We make small machines for glasshouse growers and sell them through dealers. Growers lack hands for moving crates and walking the rows, so we need a self-driving, four-wheeled carrier and crop inspection robot.

1. Carry 100 kg in two 600 x 400 mm crates on one surface, at most 650 mm above the floor. The load may stand 600 mm high and must not block the robot's view.
2. Find its own way in the rows and across the yard. Run at 4.5 km/h, and take 8° concrete ramps fully laden.
3. Stay within 1,000 mm width with the wheels straight, 1,800 mm length and 1,500 mm height. Turn on a 1.8 m radius, measured at the middle of the rear axle.
4. Cross hoses and ledges 25 mm high with the driven wheels on the floor.
5. Stop within 1 m for a person ahead or behind, at full speed and load, on the flat and on the ramp. Provide a hand-operated stop at each end. People must be able to push a dead robot.
6. Work four hours at an average of 350 W from a 48 V battery. The battery must come out in the row with the crates still aboard, and weigh at most 25 kg.
7. Withstand splashing to IP44, in humid houses and outdoors.
8. Weigh at most 230 kg empty, for dealers' tail lifts.
9. Let dealers repair it with hand tools and standard wear parts.
10. Cost us at most €11,000 to build, at 120 a year.

We have a general fabrication and machine shop with welding, sheet, tube and painting. Local suppliers offer castings, forgings, mouldings, gears, plating, heat treatment, electronics and cable sets.

**Design reasoning**

**What the ramp and the row ask for**

I budget 180 kg empty, but my sum of the pieces comes nearer 205 kg, so I size on 305 kg laden. On 8° the slope takes 305 x 9.81 x sin 8° = 416 N and rolling at 3% another 89 N. On a 200 mm wheel radius that is 101 N m. Full speed on 400 mm tyres is 60 rpm.

Skid steering would be the simplest layout. At a friction of 0.6 and an 850 mm wheelbase, turning on the spot needs 0.6 x 2,992 N x 0.425 m = 763 N m. That is about 200 N m at each side's wheels, four times what each side needs on the ramp, and it tears up soft paths. I steer the front wheels instead.

For the drive, two wheel gearmotors would remove the differential but add a second driver, brake and encoder. The cost aim decides for one 1 kW motor on a bought 50:1 gearbox with a limited-slip differential. It gives 3.2 N m x 50 x 0.85 = 136 N m rated against the 101 needed, and 270 peak.

**Keeping both driven wheels down**

With four wheels on a stiff frame, one hose under a front wheel can lift a driven one. A rocking front beam would cure that cheaply, but every floor joint would still reach the frame and the sensors unsprung. I accept more parts and use double wishbones with bought coil-over dampers. The rear axle stays bolted to the frame.

The arms are 130 mm long and swing 16° up and 9° down: 130 x (sin 16° + sin 9°) = 56 mm at the wheel. The 26 N/mm spring acts at 0.71 of the wheel's travel, so the wheel sees 13 N/mm. Full payload sinks the front about 20 mm and leaves 16 mm of upward travel.

Half the wheel's load as side force, together with the wheel's overhang, puts about 1.3 kN across and 0.8 kN upward on the lower outer pivot, 1.5 kN in all. Its two dry polymer bushes then carry 1,500 / (2 x 16 x 18) = 2.6 MPa. In the front hub the same side force makes a couple of 390 N x 200 / 35 = 2.2 kN on the two 6205 bearings. With the wheel's weight the worse one carries 2.8 kN, against a static rating near 7.8 kN.

I estimate 25 N m to turn each front wheel at rest. Through the linkage at full lock that asks about 50 N m of the steering arm, where the 400 W servo and 80:1 reducer give 80 rated. The knuckle arms splay outward, so the inner wheel turns 35° and the outer 28°. Welded pads stop the steering arm 3° past its swing.

At the rear, brake torque can reach 8 x 50 = 400 N m, and the limited-slip differential can put more than half of it on one half shaft. Even with all of it, the 22 mm neck sees 16 x 400,000 / (π x 22³) = 191 MPa in torsion, against a yield of about 0.58 x 750 = 435 MPa for quenched and tempered 42CrMo4.

**A battery that leaves under the load**

A battery under a hatch in the deck would mean unloading first. I put it low between the axles and slide it out to the right. It is 420 mm long and the tyres leave 850 - 400 = 450 mm, which fixes the wheelbase. At 48 V and 40 Ah it holds 1,920 Wh, or 5.5 h at 350 W, and weighs 19 kg.

The frame is mostly 40 x 40 x 2 mm S235 box tube, sawn, drilled in jigs and welded. Its lower rails stand 100 mm off centre, because a tyre at full lock reaches in to about 190 mm. The upper rails stand at 240 mm to carry the fenders and the bay's lid, and the tyres turn beneath them.

The electronics tray sits above the battery and lifts out upward. That decides the deck's supports. Bars at the bay's two ends leave 650 mm between them, and a fifth bar would block the tray. Instead, four rubber feet under the deck stand on the bay's ribbed lid and halve the span. Even with all 1,000 N spread over 400 mm of one 20 mm bar beside the bay, tabs 380 mm apart hold its stress to about 65 MPa. The 6 mm tabs, which reach 50 mm to the frame, see 500 x 50 / 240 = 104 MPa.

The deck is 3 mm aluminium, some 10 kg lighter than in steel. Its screws stand 212 mm off centre, just outside a centred 400 mm crate.

**Sheet, tube and bar at 120 a year**

Moulded body panels would look smoother, but a €30,000 set of moulds adds €250 to each robot in the first year. The nose is therefore folded from 1.5 mm steel, and the fenders and side panels from 1.5 mm aluminium. One fender serves all four wheels, so its outline is symmetrical. Blanks too large for the tumbler are brushed by hand before folding.

The top frame and side rails are mostly 20 mm tube, bent and notched. Hubs are turned from C45 bar and knuckles milled from block, which saves patterns and dies. Axle flanges, bearing seats and pads are machined after welding, so that the half shafts run true.

Wheels, dampers, motors, gearboxes, bearings, seals and all electronics but the control board are bought in. Standard 6205 bearings serve both axles, which suits a dealer's shelf.

**Seeing and stopping**

The laser scanner stands on a rear mast with its base at 1,282 mm. A 600 mm load on the 559 mm deck ends at 1,159 mm, and the satellite antenna at 1,179 mm, so both stay below it. A range sensor looks ahead.

Ultrasonic safety sensors face front and rear. They, two stop buttons and the brake release's switch act on a safety relay, which cuts drive torque, opens the contactor and drops the brake. Only the rear wheels brake, and the tyres set the limit. I take a friction of 0.5, 48% of the weight on the rear axle, a centre of mass 0.45 m up and 0.2 s of delay.

**Cables, assembly and service**

Motor and brake cables leave the bay on the right through split grommets, and the other outgoing cables on the left. The mast's cable runs inside it. Foam seals close the lid and side panels, and a fan blows filtered air through.

The frame is welded and coated first. Then come the rear axle, built on the bench, the steering and suspension, the body panels, the top frame, the tray, lid and deck, and the battery. Side panels, bumper and wheels go on last. For a battery change, only the side panels, two straps and the battery's plugs come undone.

**Check against the brief**

- Crates and view: met. The deck is 1,338 mm long for 1,200 mm of crates, at 559 mm. Crates must be lifted over side rails 712 to 778 mm high.
- Deck strength: to be tested. A small heavy object over one rubber foot is the weak case, so the first deck is proof-loaded, and loads belong on a crate's base.
- Speed and ramp: met by calculation, 3,000 rpm / 50 x π x 0.4 m = 4.5 km/h and 101 of 136 N m. The driven tyres need a friction of 0.31 there, of the 0.5 I take. Finding its way is to be tested.
- Crop inspection: partly missed. The scanner and range sensor can measure the plants' outline, but no camera is fitted to see colour or disease. A colour camera must go on the mast; its lens, and whether one camera sees the plants on both sides, have to be worked out.
- Size: met, 900 x 1,635 x 1,361 mm against 1,000 x 1,800 x 1,500. At full lock the front tyres span about 1.05 m, so full lock belongs at the row's end.
- Turning: met, 850 / tan 35° + 300 mm = about 1.5 m against 1.8.
- Hoses: the travel is enough. Laden, a 25 mm ledge under one front wheel takes 12.5 mm up there and 12.5 mm down at the other, of the 16 and 40 mm left, and the springs shift about 13 x 12.5 = 163 N of the 700 N on each rear wheel. If both front wheels meet a 25 mm ledge squarely, they need about 152 N m and a friction of nearly 0.5. To be tested. Both rear wheels, starting against it, need about 157 N m and a friction of tan 29° = 0.55. At 0.5 they slip, so from rest it is missed: a grippier tread or a controlled run-up must be worked out before release.
- Stopping on the flat: 0.68 m forward and 0.50 m in reverse, to be tested.
- Stopping on the ramp: about 0.93 m reversing down, to be tested. Nose-down at full speed it is missed, at about 2.7 m, because the braked axle loses load. Spring-closed front brakes must be added at extra cost, and open with the release handle; with all four wheels braked it takes about 0.6 m. That asks a friction of 0.5 under the crates too, so whether they stay put is to be tested. Until these brakes are fitted, the robot must go down backwards, at 0.5 m/s at most, which takes about 0.3 m. Nose-down at that speed it takes about 0.75 m, but over 1 m if the friction is only 0.45. A 600 mm load raises the centre of mass and lengthens the nose-down stop on the rear brake somewhat, so it is to be tested.
- Sensor coverage: close to the robot the beams are narrower than its body. More safety sensors must cover the full width at each end, on a relay with more inputs. To be proved with a test piece, and in a row, where beams wider than the body could stop the robot at the plants.
- Hand-operated stops: one at each end. Behind the hood the front one would face the load: crates set back against the mast's foot leave about 150 mm for a hand there, and pushed forward they would block it. It therefore stands on the hood's front face, between the headlamps, which leave 2 x (100 - 45) = 110 mm for a hand. Reach is to be tested.
- Pushing: a handle holds the brake open, but the effort through the gearbox is to be tested, and so is the handle's pull once it opens the front brakes too.
- Running time and battery mass: met, 5.5 h against 4, or 4.4 h on 80% of the capacity, and 19 of 25 kg.
- Battery change: the crates stay aboard, but the straps' screws need someone at each side. A row little wider than the robot leaves no room for that, so there it is missed. Catches on the left rail must replace the left screws, so that all is undone from the right. Until the foam pads are squeezed they hold the straps 3 mm high, so how the straps' feet get under the catches has to be worked out. One person still needs room there, so the least row width is to be found by trial and stated to growers; a narrower row stays missed.
- IP44: to be tested. Humidity stays open: the fan draws moist air over the control board, which must get a protective coating.
- Mass: about 205 kg by estimate, without the parts still to be added; to be weighed.
- Repair: met by calculation only with a tool that has still to be drawn. Wheels, dampers, bearings, seals and polymer bushes are standard. Kingpin bushes of our own would tie dealers to us, so the knuckles take a bought bronze bush, 20 x 26 x 20 mm. Pressed-in bearings and bushes would need a press, so each dealer gets a hand-screwed tool that draws them out and in. The kingpin bush is the tightest of these: 0.05 mm of interference grips it with at most 110,000 x 0.05 / 26 x 3 / 13 = 49 MPa. At a friction of 0.15 it takes 49 x π x 26 x 17 x 0.15 = 10 kN, which an M12 screw gives at about 25 N m. The spindle, with 0.04 mm on 20 mm of solid steel, grips harder and needs a press, so it must be supplied fitted in its knuckle.
- Cost: not costed. The single drive motor, the folded panels and the absence of moulds serve it.

**What is to be done next**

The model that follows doesn't show these changes yet.

1. Work out the front brakes' torque and place and the number of safety sensors, draw and test both, and test the reach of the front stop button; release waits for them.
2. Add the strap catches, the camera, the control board's coating and the dealers' tool, and work out how the rear wheels get over a ledge from rest. These hold it up too.
3. Cost and weigh the robot with all this, also before release.

design.py (build123d, millimetres) builds the pieces and their assembly, and ends with product, the parts list, where each made piece names the folder of its shop programs. Its other words: bodies: what moves as one, the first standing still; joins: how the copies of a body hold; joints: a tree, each at 0 in the pose drawn; stops: copies that meet at the end of a range; loops: pins that close a linkage; couples: gears, screws, belts and cables; rolls: how it runs on the floor; springs: their two ends; cables: drawn only; order: each copy with the way it comes from, and how far; show: about six seconds of the product at work; along: threaded on before the wire is fixed; carries: the load of its use; yearly: how many are made in a year; spec: the ratings, loads, sizes and flows of such a product; drives: what moves each axis; tools: tool points with their payload; unit: two parts of one bought reducer or screw. Part 1 of 5:

FILE: design.py
"""Greenhouse carrier and inspection robot: front steering, rear drive, load deck and sensor mast.

x is to the right as seen from the front, y to the rear, z up; the origin lies on the floor under the front axle.
"""
import math
from functools import cache

from build123d import *


X, Y, Z, ORIGIN = Vector(1, 0, 0), Vector(0, 1, 0), Vector(0, 0, 1), Vector(0, 0, 0)
SIDES = (1, -1)  # right, left
CUT = Mode.SUBTRACT

# ---------------------------------------------------------------- standard parts
CLEARANCE = {3: 3.4, 4: 4.5, 5: 5.5, 6: 6.6, 8: 9, 10: 11, 12: 13.5}
PITCH = {3: 0.5, 4: 0.7, 5: 0.8, 6: 1, 8: 1.25, 10: 1.5, 12: 1.75, 16: 2}
CAP_HEAD = {3: (5.5, 2.5), 4: (7, 3), 5: (8.5, 4), 6: (10, 5), 8: (13, 6), 10: (16, 8), 12: (18, 10)}  # ISO 4762: head, key
BUTTON_HEAD = {4: (7.6, 2.2, 2.5), 5: (9.5, 2.75, 3), 6: (10.5, 3.3, 4), 8: (14, 4.4, 5)}  # ISO 7380: head, height, key
SCREW_FLANGE = {6: (13.6, 1.2), 8: (17.8, 1.5)}  # ISO 7380-2: diameter, thickness
NUT = {6: (10, 5.2, 7), 10: (16, 8.4, 11.4), 12: (18, 10.8, 14.4), 16: (24, 14.8, 19.6)}  # flats, height, height of ISO 7040
RIVET_NUT = {6: (9, 13), 8: (11, 16)}  # hole, length
CLINCH_HOLE = {3: 4.2, 4: 5.4}
BEARING_BORE, BEARING_D, BEARING_W, BEARING_SPLIT = 25, 52, 15, 33.6  # 6205
CIRCLIP_D, CIRCLIP_T, CIRCLIP_GROOVE = 55, 2, 2.15  # DIN 472, 52 x 2
END_WASHERS, END_WASHER_T, HEAVY_WASHER_T = {8: 28, 16: 32}, 5, 4  # thread: diameter; DIN 7349 M10
PRESS, BEARING_GRIP, PLAY, LEAD = 0.05, 0.015, 0.06, 0.5  # interference of bushes and of turning outer rings (M7), running clearance, lead-in chamfer
BUSH_PLAY, RIB_GRIP, TUBE_PLAY = 0.1, 0.25, 0.4  # in a bush, which pressing closes by 0.035; squeeze of a soft rib; round a raw tube
CLIP_T, CLIP_W, CLIP_REACH, BUNDLE_CLIP, PAIR_CLIP = 1.5, 13, 9, 34, 13  # cushioned P-clips

# ---------------------------------------------------------------- wheels
TRACK, WHEELBASE = 765, 850
TYRE_D, TYRE_W, TREAD_W, SHOULDER_R, RIM_D = 400, 135, 128, 12, 305
LUGS, LUG_GAP, LUG_DEPTH, RIB_W, RIB_GROOVE = 18, 5, 8, 54, 2
AXLE_Z = TYRE_D / 2
RIM_T, RIM_SEAT_W, RIM_LIP, DISC_T, DISC_X = 2.5, 126, 5, 5, 400
WHEEL_PCD, WHEEL_STUDS, WHEEL_PILOT = 100, 4, 62  # four M12 on a 100 mm circle
HUB_FLANGE_D, HUB_FLANGE_T, HUB_NOSE, CAP_H = 126, 12, 10, 22

# ---------------------------------------------------------------- frame
BOX, BOX_WALL, BOX_R = 40, 2, 4
SPINE_X, SILL_X = 100, 240  # centres of the lower and the upper rails
LOWER_Z, UPPER_Z, KICK_Z = 170, 510, 261  # centres of the lower, upper and rear rails
FRONT_Y, BAY_FRONT_Y, BAY_REAR_Y, TAIL_Y = -250, 190, 700, 1140  # stations of posts and bearers
LOWER_FRONT_Y = -310
FLOOR_Z, FRAME_TOP, SPINE_SIDE = LOWER_Z + BOX / 2, UPPER_Z + BOX / 2, SPINE_X + BOX / 2
POST_H, BAY_Y = UPPER_Z - LOWER_Z - BOX, (BAY_FRONT_Y + BAY_REAR_Y) / 2
TOWER_W, VENT_D = 80, 5
PAD_X, PAD_Y, PAD_T, PAD_BOLT_X, PAD_BOLT_Y = 94, 106, 5, 34, 38
SADDLE_X, SADDLE_W, SADDLE_T = 17, 92, 5
TAIL_HOOP_Y, TAIL_HOOP_LAP = 1200, 70
FIREWALL_T, SILL_INSET, SEAL_T, SEAL_GAP, SEAL_TAPE_W = 1.2, 35, 6, 4, 15  # firewalls and coaming press 2 mm into the foam of the side panels and the lid
COAMING_X, COAMING_H, LID_TAPE_W, LID_SKIRT, LID_PLAY, LID_EAVE = SILL_X - BOX / 2, 28, 10, 13, 6, 6
GROMMET_X, GROMMET_Z, GROMMET_D = 152, 445, 50
LANE_Z, TOWER_CLIP_Y = 460, 26
FAN_Z, FAN_W, FAN_PITCH, FAN_T, FILTER_T, MAT_T, FILTER_CAP_T = 444, 80, 71.5, 25, 8, 4, 2

# ---------------------------------------------------------------- front suspension and steering
KINGPIN_X, TRAIL = 300, 26  # the kingpins stand ahead of the axle
KINGPIN_Y = -TRAIL
ARM_LOW_Z, ARM_HIGH_Z = 154, 315
ARM_PIVOT_X, ARM_LENGTH, ARM_T, ARM_GAP, ARM_EYE_R, ARM_END_R = 144, 130, 5, 56, 19, 15
WEB_FROM, WEB_TO, WEB_T, WEB_DRAIN_D = 14, 110, 3, 20  # along a lower wishbone
BUMP, DROOP = 16, 9  # swing of the wishbones: 56 mm at the wheel, which keeps both driven wheels on uneven ground
BRACKET_T, BRACKET_GAP, BRACKET_H = 4, 78, 50
SLEEVE_D, BUSH_D, BUSH_L, BUSH_LIP, END_PLAY, PIVOT_TUBE_D = 18, 20, 16, 1, 0.25, 26  # round ISO 3547 flanged bushes 18 x 20 x 17
FORK_PLAY = 0.5  # each fork is so much wider than its sleeve, until its bolt draws it shut
PIVOT_BORE, PIVOT_HOLE = 10.2, 10.3  # for the M10 pivot bolts, which are tightened to 40 N m
TRUNNION_H, TRUNNION_NOSE = 30, 16
TRUNNION_OFFSET = KINGPIN_X - ARM_PIVOT_X - ARM_LENGTH
KINGPIN_D, KINGPIN_END_D, KINGPIN_END_L, KINGPIN_SHANK_D, KING_BUSH_D, THRUST_H = 20, 16, 28, 30, 26, 10
KING_BUSH_L, KING_BUSH_LIP, KINGPIN_FLAT, KINGPIN_FLAT_W, SET_SCREW_L, SPINDLE_GRIP = 17, 3, 7, 10, 8, 0.04
THRUST_D, THRUST_CAP_D, THRUST_CAP_T = 35, 39, 1.5  # round a 51104 bearing
KNUCKLE_W, KNUCKLE_H, KNUCKLE_ARM_T, SPINDLE_SHANK_D = 36, 55.6, 14, 20
KNUCKLE_BALL_X, BALL_AHEAD, PITMAN_BALL_X, BALL_RISE, BALL_D, BALL_SHANK, BALL_DEPTH = 56, 86, 16, 22, 18, 45, 18
TIE_Z, TIE_D, TOMMY_D = AXLE_Z - KNUCKLE_H / 2 + KNUCKLE_ARM_T + BALL_RISE, 14, 5
STEER, PITMAN_L = 35, 75  # swing and length of the steering arm: the inner wheel turns 35 degrees, the outer 28
STEER_Y = KINGPIN_Y - BALL_AHEAD + PITMAN_L
PITMAN_HUB_R, PITMAN_HUB_D, PITMAN_HUB_H, STEER_SHAFT_D, STEER_PLATE_Z, STEER_PLATE_T = 22, 42, 32, 20, 224, 6
STOP_PAD_Y, STOP_PAD_D, STOP_PAD_T = -88, 30, 10  # the steering arm meets these steel pads 3 degrees past its swing
BUFFER_D, BUFFER_H = 20, 48
REDUCER_W, REDUCER_PILOT, REDUCER_PCD, REDUCER_H = 90, 80, 100, 108  # size 90 planetary reducer
STRIKE_D, BUFFER_X, BUFFER_POST_D, BUFFER_CUP_D, BUFFER_CUP_H, BUFFER_TAP = 16, 236, 28, 22, 40, 22
DAMPER_LOW_X, DAMPER_TOP_X, DAMPER_TOP_Z, DAMPER_EYE_W, DAMPER_EYE_D = 240, 165, 400, 24, 28
SPRING_D, SPRING_WIRE, SPRING_COILS, SPRING_FOOT, SPRING_HEAD, SPRING_PRELOAD = 46, 6, 8, 80, 40, 19  # the preload carries the empty robot
HUB_INNER_X, HUB_BARREL_D, SPACER_D, SPACER_L, INNER_BEARING_X = 340, 65, 32, 20, 350

# ---------------------------------------------------------------- rear axle
GEARBOX_W, GEARBOX_R, GEARBOX_TOP, GEARBOX_PCD, DRIVE_RATIO, STEER_RATIO = 70, 80, 120, 88, 50, 80
AXLE_TUBE_D, AXLE_TUBE_WALL, AXLE_TUBE_END, AXLE_SPIGOT = 50, 3, 296, 4
AXLE_FLANGE_D, AXLE_FLANGE_T, AXLE_FLANGE_BORE, AXLE_SOCKET, SPIGOT_D = 112, 8, 42, 3, 50
HOUSING_D, HOUSING_X, HOUSING_L, REAR_BEARING_X, SEAL_W = 65, 286, 70, 325, 7
SHAFT_D, SHAFT_INNER_X, SHAFT_NECK_D, SHAFT_NECK_END, SHAFT_TAPER, SHAFT_THREAD_L = 30, 4, 22, 110, 15, 28
SPLINE_TEETH, SPLINE_MODULE, SPLINE_ANGLE, SPLINE_L, SPLINE_RUN_OUT = 25, 1, 25, 30, 8  # involute spline with the full-depth teeth of a gear hob
SPLINE_D, SPLINE_ROOT_D, SPLINE_TOOTH = (SPLINE_TEETH + 2) * SPLINE_MODULE, (SPLINE_TEETH - 2.5) * SPLINE_MODULE, math.pi * SPLINE_MODULE / 2 - PLAY
KEYS = {20: (6, 6, 3.5, 2.8), 25: (8, 7, 4, 3.3), 19: (6, 6, 3.5, 2.8), 14: (5, 5, 3, 2.3)}  # DIN 6885: width, height, depth in shaft and hub
KEY_L = {20: 28, 25: 45}
DRIVE_MOTOR = dict(side=80, pilot=70, pcd=90, screw=6, shaft=19, length=112, lead=9)  # 80 mm servo flange
STEER_MOTOR = dict(side=60, pilot=50, pcd=70, screw=5, shaft=14, length=85, lead=7)  # 60 mm servo flange
MOTOR_FLANGE_T, BRAKE_H = 8, 38

# ---------------------------------------------------------------- black body
SKIN, SKIN_R = 1.5, 1.5
EDGE_BREAK = 0.3  # on panels too large for the tumbler, whose blanks are brushed by hand before they are folded
SKIN_TOP = FRAME_TOP + SKIN
NOSE_Y, NOSE_X, LEDGE = -295, 278, 62
RIDGE_X, RIDGE_Y, RIDGE_Z = 133, -365, 410
WING_X, WING_Y, WING_Z = 362, -190, 412
CHIN_X, CHIN_Z = 120, 270
NOSE_FOOT_Z = 245
GRILLE_SLOTS, GRILLE_PITCH, GRILLE_W, GRILLE_L, GRILLE_Z = 5, 47, 28, 72, 356
LIGHT_SLOTS = [[(256, 502), (265, 493), (169, 413), (150, 413)], [(271, 486), (280, 477), (200, 413), (181, 413)],  # x, z of their corners
               [(144, 407), (162, 407), (151, 397), (135, 397)], [(174, 407), (192, 407), (180, 397), (162, 397)]]
LENS_T = 3
FENDER_GAP, FENDER_LIP, FENDER_EDGE = 4, 56, 30
ARCH_Y, ARCH_Z = 165, 456
FENDER_SCREW_Y, PANEL_SCREW_Y, REAR_PANEL_SCREW_Y = (-140, 0, 140), (-190, 0, 190), (-170, 0, 170)
PANEL_TOP_SCREW_Y, LID_SCREW_Y = (-100, 0, 100), (325, 525)  # between the fenders
REAR_BAY_Y = (BAY_REAR_Y + TAIL_Y) / 2
TAIL_SCREW_Z, ISOLATOR_X, CHARGE_X, TAIL_SWITCH_Z, RELEASE_Z = (320, 460), -40, 40, 426, 382
TAIL_SLOTS, TAIL_SLOT_L, TAIL_SLOT_W, TAIL_SLOT_PITCH, TAIL_LAND = 5, 60, 6, 14, 36  # air slots on each side of the rear sensor's land
OBSTACLE_D, OBSTACLE_REACH, OBSTACLE_STRIP_T = 18, 72, 3
REAR_OBSTACLE_Z, REAR_OBSTACLE_REACH = 329, 30  # the rear sensor's face stays inside the tail hoop

# ---------------------------------------------------------------- bumper
BUMPER_Y, UPRIGHT_X, UPRIGHT_D, UPRIGHT_Z0, UPRIGHT_Z1 = -410, 141, 30, 162, 302
BAR_D, BAR_LOW_Z, BAR_HIGH_Z, BAR_MID_Z = 25, 183, 286, 237
LOOP_D, LOOP_R, LOOP_TIP, LOOP_HEEL, LOOP_SWEEP, MID_BAR_MITRE = 22, 33, 264, 190, 15, 57
BUMPER_SLOT_X, BUMPER_SLOT_W, BUMPER_SLOT_L, BUMPER_SLOT_Z = (29, 77), 16, 60, 238
LIGHT_BAR_L, LIGHT_BAR_H, LIGHT_BAR_FROM, LIGHT_BAR_PITCH = 198, 22, 18, 120
STAY_T, STAY_BOLT_Y, CRUSH_TUBE_D, CRUSH_TUBE_WALL = 5, (-292, -205), 16, 2.5

# ---------------------------------------------------------------- orange top frame
TUBE_D, TUBE_WALL, TUBE_R, NOTCH_LAND = 20, 1.5, 30, 4
PLATE = 2
DECK_X, DECK_TUBE_Z, DECK_T = 282, 546, 3
HOOD_Y, BULKHEAD_Y, DECK_TUBE_OVER = -285, 1170, 12
HOOP_FOOT_X, HOOP_LEAN, HOOD_TOP_Z, BULKHEAD_TOP_Z = 228, 0.55, 855, 762
HOOD_TILT = 12  # the hood leans forward; heights on it are measured along its slope
DECK_BAR, DECK_BAR_Y, DECK_SCREW_X, RAIL_SCREW_X, DECK_GAP = 20, (-210, 120, 770, 1070), 212, 250, 4
TAB_W, TAB_T, TAB_REACH, TAB_END, TAB_X = 40, 6, 70, 13, 190
DECK_Z = DECK_TUBE_Z + DECK_BAR / 2 + DECK_T
FOOT_H, FOOT_X = 5, (72, 215)  # rubber feet between the deck and the bay's lid
LID_T, DECK_RIB_W = 2, 50  # the lid and its rib carry the middle of the deck
LID_Z = DECK_Z - DECK_T - FOOT_H
COAMING_Z = LID_Z - LID_T - SEAL_GAP
GUARD_Y, GUARD_DROP, GUARD_ANGLE = 190, 90, 36
CROSS_BAR_D, CROSS_BAR_Z, CROSS_BAR_R, CROSS_BAR_STAND = 16, 655, 24, 35
LAMP_BAR_D, LAMP_BAR_Z, LAMP_BAR_L = 8, 765, 180
LAMP_X, LAMP_Y, LAMP_Z, LAMP_D, LAMP_SCREW_Z = 100, -391, 753, 90, 705
SENSOR_Z, SENSOR_W, SENSOR_H, SENSOR_BODY_W, SENSOR_DEPTH, SENSOR_SCREW_X, SENSOR_SCREW_Z, SENSOR_POST_Y = 599, 132, 46, 84, 44, 57, 12, -316
SENSOR_FOOT_X, LAMP_PEG_X, LAMP_PEG_D, LAMP_WASHER_T = 12, 11, 4, 3
ROD_D, ROD_TOP_Z, FERRULE_H, ANTENNA_D, ANTENNA_H = 16, 1100, 14, 27, 65
JACK_D, JACK_PITCH, JACK_FLATS, JACK_L, JACK_NUT_H, FERRULE_BORE, FERRULE_HOLE, FERRULE_ROOF = 6.35, 0.706, 8, 11, 2, 9.5, 6.5, 2  # SMA, 1/4-36
ROD_WALL, ROD_FOOT_Z, ROD_LUG_Z, ROD_LUG_W = 2, 814, 828, 108
COVER_DEPTH, COVER_TOP_Z, POST_D = 29.5, 836, 10
HOOD_POSTS = [(s * x, z) for x, z in ((165, 580), (45, 790)) for s in SIDES]
MAST_FOOT_X, MAST_TOP_X, MAST_TOP_Z, MAST_R, MAST_FRONT_Y = 83, 65, 1281, 40, 1020
MAST_COVER_Z, HEAD_Z, MAST_POSTS = 733, 1243, [(s * x, z) for x, z in ((50, 830), (42, 1120)) for s in SIDES]
DOME_Y, DOME_D, DOME_TOP_Z, DOME_PCD, DOME_RIBS = 1086, 88, 1361, 102, 6
CONSOLE_FOOT_Y, CONSOLE_TOP_Y, CONSOLE_TOP_Z, CONSOLE_BOLT_X, CONSOLE_BOLT_Z = 1088, 1146, 746, 54, (700, 590)
MAST_RIB_T, MAST_RIB_TOP_Z, MAST_BOLT_X, MAST_BEARER_Y = 4, 960, 39, 1045
MAST_RIB_X = CONSOLE_BOLT_X + (POST_D + MAST_RIB_T) / 2
STOP_BUTTON_Z, FRONT_STOP_Z = 615, 725  # behind the bulkhead and before the hood
RAIL_X, RAIL_FRONT_Y, RAIL_REAR_Y, RAIL_LOW_Z, RAIL_FRONT_Z, RAIL_REAR_Z, RAIL_R = 285, -262, 1150, 580, 702, 768, 36
RAIL_POST_D, RAIL_POST_Y, RAIL_SEAM_Z, RAIL_PIN_Y = 16, (-60, 145, 345, 545, 745, 950), 642, 850
RAIL_FOOT_L, RAIL_FOOT_H, RAIL_FOOT_T, RAIL_FOOT_W = 45, 30, 5, 45  # angle 45 x 30 x 5

# ---------------------------------------------------------------- battery and electronics
BATTERY_W, BATTERY_L, BATTERY_H, STRAP_Y, STRAP_W, STRAP_T, STRAP_R = 156, 420, 198, 115, 30, 3, 5
STRAP_H, BATTERY_PAD_T = BATTERY_H + 6, 9  # the straps squeeze their foam pads by a third
HANDLE_Y, HANDLE_L, HANDLE_REACH = 170, 110, 35
MOUNT_REACH, MOUNT_D, MOUNT_H, MOUNT_TAP, MOUNT_STUD = 26, 20, 15, 8, 12
TRAY_W, TRAY_L, TRAY_T, TRAY_LIP, TRAY_BRACKET_W, TRAY_BRACKET_T = 420, 440, 3, 20, 30, 3
TRAY_Z = FLOOR_Z + PLATE + STRAP_H + STRAP_T + MOUNT_H
BOARD_W, BOARD_L, BOARD_T, BOARD_HOLE_X, BOARD_HOLE_Y, STANDOFF_H = 110, 80, 1.6, 50, 35, 12
BOARD_X, BOARD_Y, BOARD_R = -140, 450, 3
TRAY_ENTRY_X, POLE_Z, POLE_PITCH = 154, 330, 16
POLES = {"plus": (8, POLE_PITCH), "data": (4, 0), "minus": (8, -POLE_PITCH)}  # the battery's cables: diameter, and y from its middle
# units on the tray: middle x and y, width, length, height; each has a screwed ear at both ends
UNITS = {"Traction driver": (-5, 590, 140, 100, 45), "Steering driver": (20, 292, 118, 76, 34), "Contactor": (165, 520, 46, 54, 50),
         "Fuse block": (70, 440, 60, 110, 32), "Converter": (-28, 465, 70, 100, 30), "Computer": (-85, 325, 76, 140, 52),
         "Safety relay": (-106, 575, 46, 100, 50), "Inertial sensor": (0, 365, 40, 40, 22), "Receiver": (150, 372, 70, 70, 26),
         "Braking resistor": (103, 540, 36, 56, 20)}
FINS = {"Traction driver": (-6, 50), "Steering driver": (-38, 12), "Converter": (-26, 50), "Computer": (-70, 26)}  # from y, to y
# sockets on a unit's top: the cable's diameter, x and y
TOP_SOCKETS = {
    "Traction driver": {"plus": (8, 58, -38), "minus": (8, 34, -38), "link": (10, 10, -38), "resistor": (5, 58, -16), "bus in": (4, -12, -40),
                        "bus out": (4, 30, -16), "torque off": (4, -30, -16), "brake": (4, -50, -40)},
    "Steering driver": {"supply": (10, 2, 25), "bus in": (4, -30, 27), "bus out": (4, -16, 27), "torque off": (4, -48, 27)},
    "Contactor": {"in": (8, 12, -2), "out": (8, -12, 17), "tap": (5, -12, -17), "coil": (5, 12, 18)},
    "Fuse block": {"battery plus": (8, 16, 21), "main": (8, -16, 42), "battery minus": (8, 16, -11), "minus bar": (8, -16, -40), "branch in": (5, 16, 44),
                   "branch out": (6, 16, -40), "charge": (7, -16, 16)},
    "Converter": {"in": (6, 22, -38), "computer": (5, 0, -38), "board": (6, -22, -38)},
    "Computer": {"supply": (5, 26, 58), "bus": (4, 4, 58), "scanner": (5, -24, 58), "range": (5, -24, 38), "receiver": (5, 26, 38)},
    "Safety relay": {"obstacle": (5, -12, -20), "rear obstacle": (5, -12, 0),
                     "front stop": (5, -12, -40), "board": (5, 0, -30), "rear stop": (5, -12, 20), "release": (4, -12, 40),
                     "steering": (4, 12, -40), "coil": (5, 12, -16), "traction": (4, 12, 2), "brake in": (4, 12, 20), "brake out": (4, 12, 40)},
    "Inertial sensor": {"data": (4, 0, 0)},
    "Receiver": {"data": (5, -15, 0), "antenna": (3, -15, -22)},
    "Braking resistor": {"lead": (5, 0, -12)}}
# sockets on a driver's right side, with room for the plugs and a hand: the cable's diameter, and y
SIDE_SOCKETS = {"Traction driver": {"motor": (9, 30), "encoder": (6, 4)}, "Steering driver": {"motor": (7, -16), "encoder": (6, 10)}}
# upright plugs on the control board: the cable's diameter, x and y
BOARD_PLUGS = {"left headlamp": (4, -37, -33), "right headlamp": (4, -25, -33), "left light bar": (6, -13, -33), "right light bar": (6, 13, -33),
               "left cheek": (3, 25, -33),
               "right cheek": (3, 37, -33), "fan": (3, -37, 33), "supply": (6, -18, 31), "safety relay": (5, 15, 33), "inertial sensor": (4, 34, 33),
               "bus in": (4, 49, -17), "bus out": (4, 49, 17)}
SOCKET_H, SOCKET_DEPTH, SIDE_SOCKET_Z, PLUG_H, BEND = 8, 4, 22, 7, 3.5  # cables bend on BEND times their diameter
EAR = 7
# cables through the firewalls' entries: the unit and socket that each leaves, and how far it lies right of the entry's middle and above it
FRONT_LANE = {("Control board", "left headlamp"): (-9, 8), ("Control board", "right headlamp"): (0, 8), ("Computer", "range"): (9, 8),
              ("Control board", "left cheek"): (-13, 0), ("Safety relay", "front stop"): (-4.5, 0), ("Control board", "right cheek"): (4.5, 0),
              ("Receiver", "antenna"): (13, 0), ("Control board", "left light bar"): (-9, -8), ("Control board", "right light bar"): (0, -8),
              ("Safety relay", "obstacle"): (9, -8)}
REAR_LANE = {("Fuse block", "main"): (11, -6), ("Contactor", "in"): (11, 6), ("Fuse block", "charge"): (-1, -13), ("Safety relay", "rear stop"): (-1, 13),
             ("Safety relay", "release"): (-1, 0), ("Computer", "scanner"): (-11, 5), ("Safety relay", "rear obstacle"): (-11, -6), ("Control board", "fan"): (-19, -2)}
MOTOR_LANE_V = TRAY_Z + TRAY_T + SIDE_SOCKET_Z - GROMMET_Z
STEERING_LANE = {("Steering driver", "motor"): (-6, MOTOR_LANE_V), ("Steering driver", "encoder"): (9, MOTOR_LANE_V)}
TRACTION_LANE = {("Traction driver", "motor"): (-9, MOTOR_LANE_V), ("Traction driver", "encoder"): (5, MOTOR_LANE_V), ("Safety relay", "brake out"): (17, MOTOR_LANE_V)}


# ================================================================ helpers
def at(point, z=Z, x=None):
    """The place at point whose own z, and x, point the given ways."""
    z = Vector(z).normalized()
    return Plane(Vector(point), x or (X if abs(z.X) < 0.5 else Y) - z * z.dot(X if abs(z.X) < 0.5 else Y), z).location


def both_sides(places, y):
    """The places, and the same turned half round the upright line through (0, y)."""
    return [*places, *(Pos(0, y) * Rot(0, 0, 180) * Pos(0, -y) * place for place in places)]


def circle_of(d, count, start=45):
    return [(d / 2 * math.cos(a), d / 2 * math.sin(a)) for a in (math.radians(start + 360 * k / count) for k in range(count))]


def rounded_corners(points, closed):
    """For each corner: where its radius (second of the pair; negative, a chamfer) starts, passes and ends."""
    spots, out = [p[0] for p in points], []
    for k, (p, r) in enumerate(points):
        if not r or not closed and k in (0, len(points) - 1):
            out.append((p, None, p))
            continue
        u, v = (spots[k - 1] - p).normalized(), (spots[(k + 1) % len(spots)] - p).normalized()
        half = math.radians(u.get_angle(v)) / 2
        back = r / math.tan(half) if r > 0 else -r
        out.append((p + u * back, p + (u + v).normalized() * (r / math.sin(half) - r) if r > 0 else None, p + v * back))
    return out


def path(points, closed=False):
    corners, edges = rounded_corners(points, closed), []
    for k, (a, middle, b) in enumerate(corners):
        if (a - b).length > 1e-6:
            edges.append(Edge.make_line(a, b) if middle is None else Edge.make_three_point_arc(a, middle, b))
        following = corners[(k + 1) % len(corners)][0]
        if (closed or k < len(corners) - 1) and (following - b).length > 1e-6:
            edges.append(Edge.make_line(b, following))
    return Wire(edges)


def outline(points, plane=Plane.XY):
    """A sketch through (u, v) corners; a third number rounds that corner, or chamfers it if negative."""
    area = sum(a[0] * b[1] - a[1] * b[0] for a, b in zip(points, [*points[1:], points[0]]))
    return Face(path([(plane.from_local_coords(p[:2]), p[2] if len(p) > 2 else 0) for p in (points if area > 0 else points[::-1])], True))


def profile(points):
    """The half section (radius, z) of a turned piece."""
    return outline(points, Plane.XZ)


def oblong(w, h, r=0, plane=Plane.XY):
    return outline([(-w / 2, -h / 2, r), (w / 2, -h / 2, r), (w / 2, h / 2, r), (-w / 2, h / 2, r)], plane)


def handed(points, side):
    return [(side * p[0], *p[1:]) for p in points]


def mirrored(points):
    """A symmetric outline from its right half."""
    return [*points, *handed(points[::-1], -1)]


def hexagon(flats, z=0):
    return outline(circle_of(flats / math.cos(math.pi / 6), 6, 0), Plane.XY.offset(z))


def ring(d, bore=0, plane=Plane.XY):
    return Face(Wire.make_circle(d / 2, plane), [Wire.make_circle(bore / 2, plane)] if bore else [])


def box_section(w, h, plane):
    return Face(oblong(w, h, BOX_R, plane).outer_wire(), [oblong(w - 2 * BOX_WALL, h - 2 * BOX_WALL, BOX_R - BOX_WALL, plane).outer_wire()])


def drill(points, way, d, depth):
    """Holes that start at the points and run along way."""
    for point in points:
        extrude(ring(d, plane=Plane(Vector(point), z_dir=way)), depth, dir=way, mode=CUT)


def boss(points, way, d, height):
    for point in points:
        extrude(ring(d, plane=Plane(Vector(point), z_dir=way)), height, dir=way)


def notch(point, way, d):
    """The saddle in a tube's end for the tube of diameter d that passes through point."""
    way = Vector(way).normalized()
    drill([Vector(point) - way * d], way, d, 2 * d)


def bent_tube(points, d, wall, r):
    """A tube along the corners, bent on the centre-line radius r."""
    points = [Vector(p) for p in points]
    sweep(ring(d, d - 2 * wall, Plane(points[0], z_dir=points[1] - points[0])), path([(p, r) for p in points]))


def keyway(shaft, z0, z1):
    """The keyway of a hub about z, toward +x."""
    w, _, _, depth = KEYS[shaft]
    extrude(outline([(0, -w / 2), (shaft / 2 + depth, -w / 2), (shaft / 2 + depth, w / 2), (0, w / 2)], Plane.XY.offset(z0)), z1 - z0, mode=CUT)


def key_sketch(shaft, length, z):
    """A round-ended key on the floor of its seat in a shaft about z."""
    w, _, depth, _ = KEYS[shaft]
    return oblong(w, length, w / 2, Plane((shaft / 2 - depth, 0, z), Y, X))


def spline(root_d, tip_d, tooth):
    """The outline of the involute spline about z, with teeth so thick on the pitch circle."""
    r, angle, step = SPLINE_TEETH * SPLINE_MODULE / 2, math.radians(SPLINE_ANGLE), math.tau / SPLINE_TEETH
    involute = lambda a: math.tan(a) - a
    half = lambda d: tooth / r / 2 + involute(angle) - involute(math.acos(min(1, 2 * r * math.cos(angle) / d)))
    spot = lambda d, a: Vector(d / 2 * math.cos(a), d / 2 * math.sin(a))
    rise, fall = ([spot(d, s * half(d)) for d in (root_d, (root_d + tip_d) / 2, tip_d)] for s in (-1, 1))
    arcs = [rise, [rise[2], spot(tip_d, 0), fall[2]], fall[::-1], [fall[0], spot(root_d, step / 2), spot(root_d, step - half(root_d))]]
    return Wire([Edge.make_three_point_arc(*arc).rotate(Axis.Z, 360 * (k + 0.5) / SPLINE_TEETH) for k in range(SPLINE_TEETH) for arc in arcs])


def gland(d, place):
    """Where a fixed lead of diameter d leaves its case."""
    extrude(hexagon(d + 4).moved(place), SOCKET_H / 2)
    boss([place.position], place.z_axis.direction, d + 3, SOCKET_H)
    drill([(place * Pos(0, 0, SOCKET_H)).position], -place.z_axis.direction, d + 0.4, SOCKET_DEPTH)


def socket(d, place):
    """A socket for a cable of diameter d, keyed by one cut corner."""
    half = d / 2 + 2.5
    extrude(outline([(-half, -half, 1), (half, -half, 1), (half, half, -2.5), (-half, half, 1)], Plane(place)), SOCKET_H)
    drill([(place * Pos(0, 0, SOCKET_H)).position], -place.z_axis.direction, d + 0.4, SOCKET_DEPTH)


def normal_of(corners):
    return sum((a.cross(b) for a, b in zip(corners, [*corners[1:], corners[0]])), Vector()).normalized()


def fold(facets, t=SKIN, r=SKIN_R):
    """Folded sheet from the corners of its outer facets, the first counter-clockwise seen from outside.

    Each further facet is bent from the first earlier one that it shares an edge with; other shared edges are seams.
    """
    facets, bends, back = [[Vector(p) for p in f] for f in facets], [], {}
    edge = lambda f, k: (f[k], f[(k + 1) % len(f)])
    for j, child in enumerate(facets):
        shared = lambda: [(i, k, m) for i in range(j) for k in range(len(facets[i]))
                          for m in range(len(child)) if edge(facets[i], k) in (edge(child, m), edge(child, m)[::-1])]
        if j and edge(facets[shared()[0][0]], shared()[0][1]) == edge(child, shared()[0][2]):
            child.reverse()
        for seam, (i, k, m) in enumerate(shared()):
            a, b = edge(facets[i], k)
            n, n2 = normal_of(facets[i]), normal_of(child)
            angle, convex = n.get_angle(n2), n.cross(n2).dot(b - a) > 0
            back[i, k] = back[j, m] = (t if seam else r + t * convex) * math.tan(math.radians(angle / 2)) + 0.2 * bool(seam)
            if not seam:
                bends.append((i, k, j, m, angle, convex))
    sides = []  # the ends of each facet's edges, set back for bends and seams
    for i, f in enumerate(facets):
        n, corners = normal_of(f), []
        for k, p in enumerate(f):
            u, v = (p - f[k - 1]).normalized(), (edge(f, k)[1] - p).normalized()
            corners.append(p + (v * back.get((i, (k - 1) % len(f)), 0) - u * back.get((i, k), 0)) / u.cross(v).dot(n))
        sides.append([list(edge(corners, k)) for k in range(len(f))])
    bent = {e for i, k, j, m, *_ in bends for e in ((i, k), (j, m))}
    for i, k, j, m, angle, convex in bends:
        (a, b), (d, c), n = sides[i][k], sides[j][m], normal_of(facets[i])
        e, relief = (b - a).normalized(), lambda f, q: t * ((f, q % len(facets[f])) in bent)
        low = max(a.dot(e) + relief(i, k - 1), c.dot(e) + relief(j, m + 1))
        high = min(b.dot(e) - relief(i, k + 1), d.dot(e) - relief(j, m - 1))
        a, b = sides[i][k] = [a + e * (s - a.dot(e)) for s in (low, high)]
        sides[j][m] = [c + e * (s - c.dot(e)) for s in (high, low)]
        revolve(Face(Wire.make_polygon([a, b, b - n * t, a - n * t])), Axis(a - n * (r + t) if convex else a + n * r, e if convex else -e), angle)
    for i, f in enumerate(facets):
        corners = []
        for k in range(len(f)):
            before, after = (i, (k - 1) % len(f)) in bent, (i, k) in bent
            corners += [sides[i][k - 1][1]] * before + [sides[i][k][0]] * (after or not before)
        extrude(Face(Wire.make_polygon(corners)), t, dir=-normal_of(f))


def break_edges(sheet, t, size):
    """Bevels the slots and the straight cut edges of a sheet so thick, on both faces. A size of 0 leaves them as the laser cuts them."""
    if not size:
        return
    facets = [f for f in sheet.faces().filter_by(GeomType.PLANE) if f.area > t * f.outer_wire().length]
    bend_lines = set(sheet.faces().filter_by(GeomType.CYLINDER).edges())
    slots = [edge for f in facets for hole in f.inner_wires() for edge in hole.edges() if not edge.is_closed]
    rims = [(edge, f.normal_at()) for f in facets for edge in f.outer_wire().edges().filter_by(GeomType.LINE) if edge not in bend_lines and edge.length > 4 * t]
    if slots:
        chamfer(slots, size)
    for edge, normal in rims:
        extrude(outline(circle_of(2 * size, 4, 0), Plane(edge @ 0.5, normal, edge % 0)), edge.length / 2 - size, both=True, mode=CUT)


def channel(section, y0, y1):
    """The facets of a sheet whose section (x, z) runs from y0 to y1; its outside lies to the left of the section's way."""
    return [[(*a[:1], y0, a[1]), (b[0], y0, b[1]), (b[0], y1, b[1]), (a[0], y1, a[1])] for a, b in zip(section, section[1:])]


def flipped(corners):
    return [(-p[0], p[1], p[2]) for p in map(tuple, corners)]


def copies(piece, places):
    return [place * piece for place in places]


# ================================================================ standard parts
@cache
def make_cap_screw(d, length):
    head, key = CAP_HEAD[d]
    with BuildPart() as screw:
        revolve(profile([(0, -length), (d / 2, -length, -d / 15), (d / 2, 0), (head / 2, 0), (head / 2, d, -d / 10), (0, d)]))
        extrude(hexagon(key, d), -0.55 * d, mode=CUT)
    return screw.part


@cache
def make_button_screw(d, length):
    head, height, key = BUTTON_HEAD[d]
    with BuildPart() as screw:
        revolve(profile([(0, -length), (d / 2, -length, -d / 10), (d / 2, 0), (head / 2, 0), (head / 2, height / 5), (0.42 * head, 0.62 * height),
                         (0.65 * key, height), (0, height)]))
        extrude(hexagon(key, height), -0.6 * height, mode=CUT)
    return screw.part


@cache
def make_flanged_screw(d, length):
    """Its flange covers the wide holes that take up a welded frame's scatter."""
    (head, height, key), (flange, t) = BUTTON_HEAD[d], SCREW_FLANGE[d]
    with BuildPart() as screw:
        revolve(profile([(0, -length), (d / 2, -length, -d / 10), (d / 2, 0), (flange / 2, 0), (flange / 2, t), (0.47 * head, t), (0.65 * key, height), (0, height)]))
        extrude(hexagon(key, height), -0.6 * height, mode=CUT)
    return screw.part


@cache
def make_set_screw():
    """ISO 4026 M6, with a flat point."""
    with BuildPart() as screw:
        revolve(profile([(0, -SET_SCREW_L), (3, -SET_SCREW_L, -0.6), (3, 0, -0.6), (0, 0)]))
        extrude(hexagon(3), -3, mode=CUT)
    return screw.part


@cache
def make_nut(d, height=None):
    """ISO 7040 with its nylon insert, or a plain nut of the given height."""
    flats, plain, whole = NUT[d]
    with BuildPart() as nut:
        extrude(hexagon(flats), height or plain)
        if not height:
            boss([(0, 0, plain)], Z, 0.94 * flats, whole - plain)
        drill([ORIGIN], Z, d, whole)
    return nut.part


@cache
def make_washer(bore, d, t):
    with BuildPart() as washer:
        extrude(ring(d, bore), t)
    return washer.part


@cache
def make_end_washer(d):
    """Thick, since it bridges the end of a shaft."""
    r = END_WASHERS[d] / 2
    with BuildPart() as washer:
        revolve(profile([(d / 2 + 0.5, 0), (r, 0), (r, END_WASHER_T, -LEAD), (d / 2 + 0.5, END_WASHER_T)]))
    return washer.part


@cache
def make_rivet_nut(d):
    """Flush rivet nut, as set behind the wall of a box tube."""
    hole, length = RIVET_NUT[d]
    with BuildPart() as nut:
        revolve(profile([(d / 2, 0), (hole / 2, 0), (hole / 2, -BOX_WALL), (hole / 2 + 1.2, -BOX_WALL), (hole / 2 + 1.2, -BOX_WALL - 1.5),
                         (hole / 2, -BOX_WALL - 1.5), (hole / 2, -length), (d / 2, -length)]))
    return nut.part


@cache
def make_clinch_nut():
    with BuildPart() as nut:
        revolve(profile([(2, -0.9), (CLINCH_HOLE[4] / 2, -0.9), (CLINCH_HOLE[4] / 2, 0), (3.95, 0), (3.95, 2), (2, 2)]))
    return nut.part


@cache
def make_stud():
    with BuildPart() as stud:
        revolve(profile([(0, 0), (3, 0), (3, 10, -0.6), (0, 10)]))
    return stud.part


@cache
def make_circlip():
    with BuildPart() as clip:
        extrude(ring(CIRCLIP_D, BEARING_D - 6), CIRCLIP_T)
        extrude(oblong(8, CIRCLIP_D / 2, plane=Plane((0, CIRCLIP_D / 3, 0))), CIRCLIP_T, mode=CUT)
    return clip.part


@cache
def make_key(shaft):
    with BuildPart() as key:
        extrude(key_sketch(shaft, KEY_L[shaft], 0), KEYS[shaft][1], dir=X)
    return key.part


@cache
def make_tube_plug(d, wall):
    """Its rib is squeezed in the tube's bore."""
    bore = d / 2 - wall
    with BuildPart() as plug:
        revolve(profile([(0, -2), (bore - 2, -2), (bore - 2, -5), (bore - 0.5, -5), (bore + RIB_GRIP, -3), (bore, -2), (bore, 0), (d / 2, 0), (d / 2, 3, 2.5), (0, 3)]))
    return plug.part


@cache
def make_box_plug():
    bore, r = BOX - 2 * BOX_WALL, BOX_R - BOX_WALL
    with BuildPart() as plug:
        extrude(oblong(BOX, BOX, BOX_R), 3)
        extrude(oblong(bore - 1, bore - 1, r), -7)
        extrude(oblong(bore + 2 * RIB_GRIP, bore + 2 * RIB_GRIP, r + RIB_GRIP, Plane.XY.offset(-3)), -2)
        extrude(oblong(bore - 6, bore - 6, r), -7, mode=CUT)
    return plug.part


@cache
def make_clip(d):
    """Its origin lies at the screw; the cables run along y."""
    middle = Plane((d / 2 + CLIP_REACH, 0, d / 2 + CLIP_T), z_dir=Y)
    with BuildPart() as clip:
        extrude(outline([(-7, -CLIP_W / 2, 4), (middle.origin.X, -CLIP_W / 2), (middle.origin.X, CLIP_W / 2), (-7, CLIP_W / 2, 4)]), 2 * CLIP_T)
        extrude(ring(d + 2 * CLIP_T - 0.2, plane=middle), CLIP_W / 2, both=True)
        extrude(ring(d, plane=middle), CLIP_W, both=True, mode=CUT)
        drill([ORIGIN], Z, CLEARANCE[6], 2 * CLIP_T)
    return clip.part


@cache
def make_grease_nipple():
    with BuildPart() as nipple:
        revolve(profile([(0, -5.5), (3, -5.5, -0.5), (3, 3), (2.4, 3), (2.4, 6), (3.25, 7.5), (2, 10), (0, 10)]))
        extrude(hexagon(7), 3)
    return nipple.part


@cache
def make_grommet(hole, bore, t):
    with BuildPart() as grommet:
        a, b, lip = bore / 2, hole / 2, hole / 2 + 1.5
        revolve(profile([(a, -2, 1), (lip, -2), (lip, 0), (b, 0), (b, t), (lip, t), (lip, t + 2), (a, t + 2, 1)]))
    return grommet.part


# ================================================================ frame
LOWER_RAIL_L = BAY_REAR_Y + BOX / 2 - LOWER_FRONT_Y
LOWER_RAIL_Y = LOWER_FRONT_Y + LOWER_RAIL_L / 2
UPPER_RAIL_Y = (FRONT_Y + TAIL_Y) / 2
TOWER_RAIL_Y = (FRONT_Y + BAY_FRONT_Y) / 2
REAR_POST_H = UPPER_Z - KICK_Z - BOX
TOWER_CLIP = (BOX / 2, TOWER_CLIP_Y, LANE_Z - BUNDLE_CLIP / 2 - CLIP_REACH - FLOOR_Z)
TAB_SPOTS = [(s * x, y, way) for x, y, way in ((SPINE_X, DECK_BAR_Y[0], 1), (TAB_X, DECK_BAR_Y[1], 1), (TAB_X, DECK_BAR_Y[2], -1), (TAB_X, DECK_BAR_Y[3], 1))
             for s in SIDES]


@cache
def make_lower_rail():
    """One piece for both sides: the holes on top go through, and drain the tube."""
    with BuildPart() as rail:
        extrude(box_section(BOX, BOX, Plane.XZ), LOWER_RAIL_L / 2, both=True)
        drill([(0, BAY_Y + s * STRAP_Y - LOWER_RAIL_Y, BOX / 2) for s in SIDES], -Z, RIVET_NUT[6][0], BOX)
        drill([(BOX / 2, BAY_Y + y - LOWER_RAIL_Y, 0) for y in PANEL_SCREW_Y], -X, RIVET_NUT[6][0], BOX / 2)
        drill([(BOX / 2, y - LOWER_RAIL_Y, 0) for y in STAY_BOLT_Y], -X, CRUSH_TUBE_D, BOX)
    return rail.part


@cache
def make_crush_tube():
    """Welded through a lower rail, so that the bumper's bolt can't squeeze it."""
    with BuildPart() as tube:
        extrude(ring(CRUSH_TUBE_D, CRUSH_TUBE_D - 2 * CRUSH_TUBE_WALL), -BOX)
    return tube.part


@cache
def make_upper_rail():
    with BuildPart() as rail:
        extrude(box_section(BOX, BOX, Plane.XZ), (TAIL_Y - FRONT_Y + BOX) / 2, both=True)
        drill([(0, y - UPPER_RAIL_Y, BOX / 2) for y in (*FENDER_SCREW_Y, *LID_SCREW_Y, *(WHEELBASE + y for y in FENDER_SCREW_Y))], -Z, RIVET_NUT[6][0], BOX)
        stations = [BAY_Y + y for y in PANEL_TOP_SCREW_Y] + [REAR_BAY_Y + y for y in REAR_PANEL_SCREW_Y]
        drill([(BOX / 2, y - UPPER_RAIL_Y, 0) for y in stations], -X, RIVET_NUT[6][0], BOX / 2)
    return rail.part


@cache
def make_rear_rail():
    with BuildPart() as rail:
        extrude(box_section(BOX, BOX, Plane.XZ.offset(REAR_BAY_Y - BAY_REAR_Y - BOX / 2)), TAIL_Y - BAY_REAR_Y, dir=Y)
        drill([(0, y, BOX / 2) for y in REAR_PANEL_SCREW_Y], -Z, RIVET_NUT[6][0], BOX / 2)
    return rail.part


@cache
def make_tower_rail():
    with BuildPart() as rail:
        extrude(box_section(BOX, BOX, Plane.XZ), (BAY_FRONT_Y - FRONT_Y - BOX) / 2, both=True)
        drill([(0, DECK_BAR_Y[0] + TAB_REACH - TOWER_RAIL_Y, BOX / 2)], -Z, RIVET_NUT[8][0], BOX / 2)
    return rail.part


@cache
def make_front_bearer():
    with BuildPart() as bearer:
        extrude(box_section(BOX, BOX, Plane.YZ), SILL_X - BOX / 2, both=True)
        drill([(s * x, 0, BOX / 2) for s in SIDES for x in (SENSOR_FOOT_X, TAB_X)], -Z, RIVET_NUT[6][0], BOX / 2)
    return bearer.part


@cache
def make_bearer():
    """One piece for four places: the outer holes serve the deck's tabs, the inner ones the mast's feet."""
    with BuildPart() as bearer:
        extrude(box_section(BOX, BOX, Plane.YZ), SILL_X - BOX / 2, both=True)
        drill([(s * x, 0, BOX / 2) for s in SIDES for x in (MAST_BOLT_X, TAB_X)], -Z, RIVET_NUT[8][0], BOX / 2)
    return bearer.part


@cache
def make_cross_tube():
    """The hole vents it; the front one is turned over, and takes a cable clip there."""
    with BuildPart() as tube:
        extrude(box_section(BOX, BOX, Plane.YZ), SPINE_X - BOX / 2, both=True)
        drill([(0, 0, -BOX / 2)], Z, RIVET_NUT[6][0], BOX / 2)
    return tube.part


@cache
def make_post():
    """The hole takes the nose's screw in the front pair, and vents the others."""
    with BuildPart() as post:
        extrude(box_section(BOX, BOX, Plane.XY), POST_H)
        drill([(0, -BOX / 2, NOSE_FOOT_Z - FLOOR_Z)], Y, RIVET_NUT[6][0], BOX / 2)
    return post.part


@cache
def make_rear_post():
    with BuildPart() as post:
        extrude(box_section(BOX, BOX, Plane.XY), REAR_POST_H)
        drill([(0, BOX / 2, z - KICK_Z - BOX / 2) for z in TAIL_SCREW_Z], -Y, RIVET_NUT[6][0], BOX / 2)
    return post.part


@cache
def make_tower():
    with BuildPart() as tower:
        extrude(box_section(BOX, TOWER_W, Plane.XY), POST_H)
        drill([(0, TOWER_W / 2, BOX / 2)], -Y, VENT_D, BOX / 2)
        drill([TOWER_CLIP], -X, RIVET_NUT[6][0], BOX / 2)
    return tower.part


def clevis(gap, reach, below, above):
    """A U of plate on the plane x = 0, with its bolt along y at x = reach."""
    y, tip = gap / 2 + BRACKET_T, reach + 16
    cheek = lambda s: [(0, s * y, -below), (tip - 5, s * y, -below), (tip, s * y, 5 - below), (tip, s * y, 8), (tip - 18, s * y, above), (0, s * y, above)]
    fold([[(0, -y, -below), (0, -y, above), (0, y, above), (0, y, -below)], cheek(1), cheek(-1)], BRACKET_T, BRACKET_T)
    drill([(reach, -y, 0)], Y, PIVOT_HOLE, 2 * y)


@cache
def make_pivot_bracket():
    with BuildPart() as bracket:
        clevis(BRACKET_GAP, ARM_PIVOT_X - SPINE_SIDE, 16, BRACKET_H - 16)
    return bracket.part


@cache
def make_damper_bracket():
    with BuildPart() as bracket:
        clevis(ARM_GAP, DAMPER_TOP_X - SPINE_SIDE, 20, BRACKET_H - 20)
    return bracket.part


@cache
def make_steering_plate():
    with BuildPart() as plate:
        extrude(oblong(2 * SPINE_X - BOX, REDUCER_W + 14, 3), STEER_PLATE_T)
        drill([ORIGIN], Z, REDUCER_PILOT + 0.3, STEER_PLATE_T)
        drill(circle_of(REDUCER_PCD, 4), Z, 6, STEER_PLATE_T)  # M6
    return plate.part


PAD_BOLTS = [(a * PAD_BOLT_X, b * PAD_BOLT_Y) for a in SIDES for b in SIDES]


@cache
def make_axle_pad():
    """One is welded under each rear rail, and one on each axle tube; their faces are milled after welding."""
    with BuildPart() as pad:
        extrude(oblong(PAD_X, PAD_Y, 8), PAD_T)
        drill(PAD_BOLTS, Z, CLEARANCE[10], PAD_T)
    return pad.part


PAD_Z = KICK_Z - BOX / 2 - 2 * PAD_T


@cache
def make_axle_saddle():
    """Two stand on each axle tube, under its pad; the origin lies on the axle."""
    top = PAD_Z - AXLE_Z
    with BuildPart() as saddle:
        extrude(outline(mirrored([(AXLE_TUBE_D / 2 + 5, 8), (SADDLE_W / 2, top - 6), (SADDLE_W / 2, top)])), SADDLE_T / 2, both=True)
        drill([(0, 0, -SADDLE_T)], Z, AXLE_TUBE_D + 0.2, 2 * SADDLE_T)
    return saddle.part


TAIL_HOOP_PATH = [(x, y, 0) for x, y in mirrored([(SPINE_X, TAIL_Y + BOX / 2 - TAIL_HOOP_LAP - TAIL_HOOP_Y), (SPINE_X, 0)])]


@cache
def make_tail_hoop():
    """Welded under the rear rails: it takes a tow strap, and stands out beyond the switches."""
    with BuildPart() as hoop:
        bent_tube(TAIL_HOOP_PATH, TUBE_D, TUBE_WALL, TUBE_R)
    return hoop.part


@cache
def make_obstacle_strip():
    """Welded across the front posts."""
    with BuildPart() as strip:
        extrude(oblong(2 * SPINE_X, 2 * OBSTACLE_D, 3), OBSTACLE_STRIP_T)
        drill([ORIGIN], Z, OBSTACLE_D + 0.3, OBSTACLE_STRIP_T)
    return strip.part


FAN_SCREWS = [(a * FAN_PITCH / 2, b * FAN_PITCH / 2) for a in SIDES for b in SIDES]
FLARE, FLANK_H, SEAL_FROM = SILL_X - SPINE_X, POST_H - 3, 14
FLANK = Vector(FLARE, 0, FLANK_H).normalized()  # up the right side panel

@cache
def make_firewall():
    """Closes the battery bay at each end, and rises into its lid. The fan on the rear one blows filtered air in, which crosses the tray and leaves by the front one."""
    edge = lambda rise, gap: (SPINE_SIDE + (rise * FLANK.X - gap) / FLANK.Z, rise)
    with BuildPart() as wall:
        extrude(outline(mirrored([edge(0, 1), edge(SEAL_FROM - 4, 1), edge(SEAL_FROM - 4, SEAL_GAP), edge(POST_H, SEAL_GAP), (COAMING_X, POST_H),
                                  (COAMING_X, COAMING_Z - FLOOR_Z)])), FIREWALL_T)
        drill([(s * GROMMET_X, GROMMET_Z - FLOOR_Z) for s in SIDES], Z, GROMMET_D, FIREWALL_T)
        drill([(0, FAN_Z - FLOOR_Z)], Z, FAN_W - 4, FIREWALL_T)
        drill([(x, FAN_Z - FLOOR_Z + z) for x, z in FAN_SCREWS], Z, CLINCH_HOLE[4], FIREWALL_T)
    return wall.part


BAY_L = BAY_REAR_Y - BAY_FRONT_Y - BOX - 2 * FIREWALL_T  # between the firewalls


@cache
def make_coaming():
    """Seam-welded inside an upper rail: with the firewalls it makes a rim round the bay, which water on the frame can't pass."""
    with BuildPart() as strip:
        extrude(oblong(BAY_L, COAMING_H), FIREWALL_T)
    return strip.part


@cache
def make_tray_bracket():
    """Welded to a firewall where a post backs it; x points into the bay."""
    with BuildPart() as bracket:
        fold(channel([(0, -TRAY_BRACKET_W), (0, 0), (MOUNT_REACH + MOUNT_D / 2 + 2, 0)], -TRAY_BRACKET_W / 2, TRAY_BRACKET_W / 2), TRAY_BRACKET_T, TRAY_BRACKET_T)
        drill([(MOUNT_REACH, 0, 0)], -Z, 6, TRAY_BRACKET_T)  # M6 clinch stud
    return bracket.part


LOWER_RAILS = [Pos(s * SPINE_X, LOWER_RAIL_Y, LOWER_Z) * Rot(0, 90 - 90 * s, 0) for s in SIDES]
UPPER_RAILS = [Pos(s * SILL_X, UPPER_RAIL_Y, UPPER_Z) * Rot(0, 90 - 90 * s, 0) for s in SIDES]
REAR_RAILS = [Pos(s * SPINE_X, REAR_BAY_Y, KICK_Z) for s in SIDES]
TOWER_RAILS = [Pos(s * SPINE_X, TOWER_RAIL_Y, UPPER_Z) for s in SIDES]
BEARERS = [Pos(0, y, UPPER_Z) for y in (BAY_FRONT_Y, BAY_REAR_Y, TAIL_Y, MAST_BEARER_Y)]
CROSS_TUBES = [Pos(0, FRONT_Y, LOWER_Z) * Rot(180, 0, 0), Pos(0, BAY_FRONT_Y + SILL_INSET, LOWER_Z), Pos(0, BAY_REAR_Y - SILL_INSET, LOWER_Z), Pos(0, TAIL_Y, KICK_Z)]
POSTS = [Pos(s * SPINE_X, y, FLOOR_Z) * Rot(0, 0, turn * s) for y, turn in ((FRONT_Y, 0), (BAY_FRONT_Y, 0), (BAY_REAR_Y, -90)) for s in SIDES]
REAR_POSTS = [Pos(s * SPINE_X, TAIL_Y, KICK_Z + BOX / 2) for s in SIDES]
TOWERS = [Pos(s * SPINE_X, KINGPIN_Y, FLOOR_Z) * Rot(0, 0, 90 + 90 * s) for s in SIDES]
PIVOT_BRACKETS = both_sides([Pos(SPINE_SIDE, KINGPIN_Y, z) for z in (ARM_LOW_Z, ARM_HIGH_Z)], KINGPIN_Y)
DAMPER_BRACKETS = both_sides([Pos(SPINE_SIDE, KINGPIN_Y, DAMPER_TOP_Z)], KINGPIN_Y)
AXLE_PADS = [at((s * SPINE_X, WHEELBASE, z), way) for z, way in ((PAD_Z + 2 * PAD_T, -Z), (PAD_Z, Z)) for s in SIDES]
AXLE_SADDLES = [at((s * SPINE_X + way * SADDLE_X, WHEELBASE, AXLE_Z), X) for s in SIDES for way in SIDES]
COAMINGS = [at((s * COAMING_X, BAY_Y, COAMING_Z - COAMING_H / 2), X * -s) for s in SIDES]
TRAY_BRACKETS = [Pos(s * SPINE_X, BAY_Y - way * BAY_L / 2, TRAY_Z - MOUNT_H) * Rot(0, 0, 90 * way) for way in SIDES for s in SIDES]
OBSTACLE_STRIP_AT = at((0, FRONT_Y - BOX / 2, GRILLE_Z), -Y)
FIREWALLS = [at((0, BAY_FRONT_Y + BOX / 2, FLOOR_Z), Y, -X), at((0, BAY_REAR_Y - BOX / 2, FLOOR_Z), -Y, X)]
RAIL_PLUGS = [at((s * x, y, z), Y * way) for s in SIDES
              for x, y, z, way in ((SPINE_X, LOWER_FRONT_Y, LOWER_Z, -1), (SPINE_X, BAY_REAR_Y + BOX / 2, LOWER_Z, 1), (SILL_X, FRONT_Y - BOX / 2, UPPER_Z, -1))]
STOP_PADS = [at((s * (SPINE_X - BOX / 2), STOP_PAD_Y, LOWER_Z), X * -s) for s in SIDES]
# on the left tower, under the left upper rail, and on the front cross tube
CLIP_SEATS = [TOWERS[1] * at(TOWER_CLIP, X, Z), at((-SILL_X, WHEELBASE, UPPER_Z - BOX / 2), -Z, X), Pos(0, FRONT_Y, FLOOR_Z)]


# ================================================================ wheels
@cache
def make_tyre():
    """Solid tyre: a middle rib with notched edges, and a row of staggered lugs on each shoulder."""
    r, rim, half = TYRE_D / 2, RIM_D / 2, TREAD_W / 2
    with BuildPart() as tyre:
        side = [(RIM_SEAT_W / 2, rim), (RIM_SEAT_W / 2, rim + RIM_LIP), (TYRE_W / 2, rim + RIM_LIP + 4), (TYRE_W / 2, rim + 22), (half, r - 2, SHOULDER_R),
                (RIB_W / 2 + RIB_GROOVE, r), (RIB_W / 2 + RIB_GROOVE, r - 2), (RIB_W / 2, r - 2), (RIB_W / 2, r)]
        revolve(profile([(p[1], p[0], *p[2:]) for p in mirrored(side)]))
        wave = [(RIB_W / 2 - 7, 0), (RIB_W / 2 + 6, 0), (RIB_W / 2 + 12, 4), (RIB_W / 2 + 22, 4), (RIB_W / 2 + 28, 0), (TYRE_W / 2 + 1, 0)]
        groove = [*((u, v - LUG_GAP / 2) for u, v in wave), *((u, v + LUG_GAP / 2) for u, v in wave[::-1])]
        floors = [Plane((r - LUG_DEPTH, 0, 0), Z * s, X) for s in SIDES]
        grooves = [outline(groove, floor).rotate(Axis.Z, 360 * (k + row / 2 + 0.25) / LUGS) for row, floor in enumerate(floors) for k in range(LUGS)]
        extrude(grooves, LUG_DEPTH + 1, mode=CUT)
    return tyre.part


@cache
def make_rim():
    """Steel band with two lips and a dished disc."""
    r, face = RIM_D / 2, DISC_X - TRACK / 2
    half = RIM_SEAT_W / 2
    lip = [(r, half), (r + RIM_LIP, half), (r + RIM_LIP, half + RIM_T), (r - RIM_T, half + RIM_T)]
    with BuildPart() as rim:
        revolve(profile([*lip, (r - RIM_T, face + 24), (r - 35, face + 24), (r - 72, face + DISC_T), (WHEEL_PILOT / 2 + 0.2, face + DISC_T),
                         (WHEEL_PILOT / 2 + 0.2, face), (r - 71, face), (r - 34, face + 20), (r - RIM_T, face + 20), *((u, -v) for u, v in lip[::-1])]))
        drill(circle_of(WHEEL_PCD, WHEEL_STUDS), Z, CLEARANCE[12], TYRE_W)
        drill(circle_of(RIM_D - 44, 8, 22.5), Z, 18, TYRE_W)
    return rim.part


OUTER_BEARING_X = INNER_BEARING_X + BEARING_W + SPACER_L
HUB_END_X = DISC_X + HUB_NOSE
REAR_HUB_X = REAR_BEARING_X + BEARING_W + SPACER_L
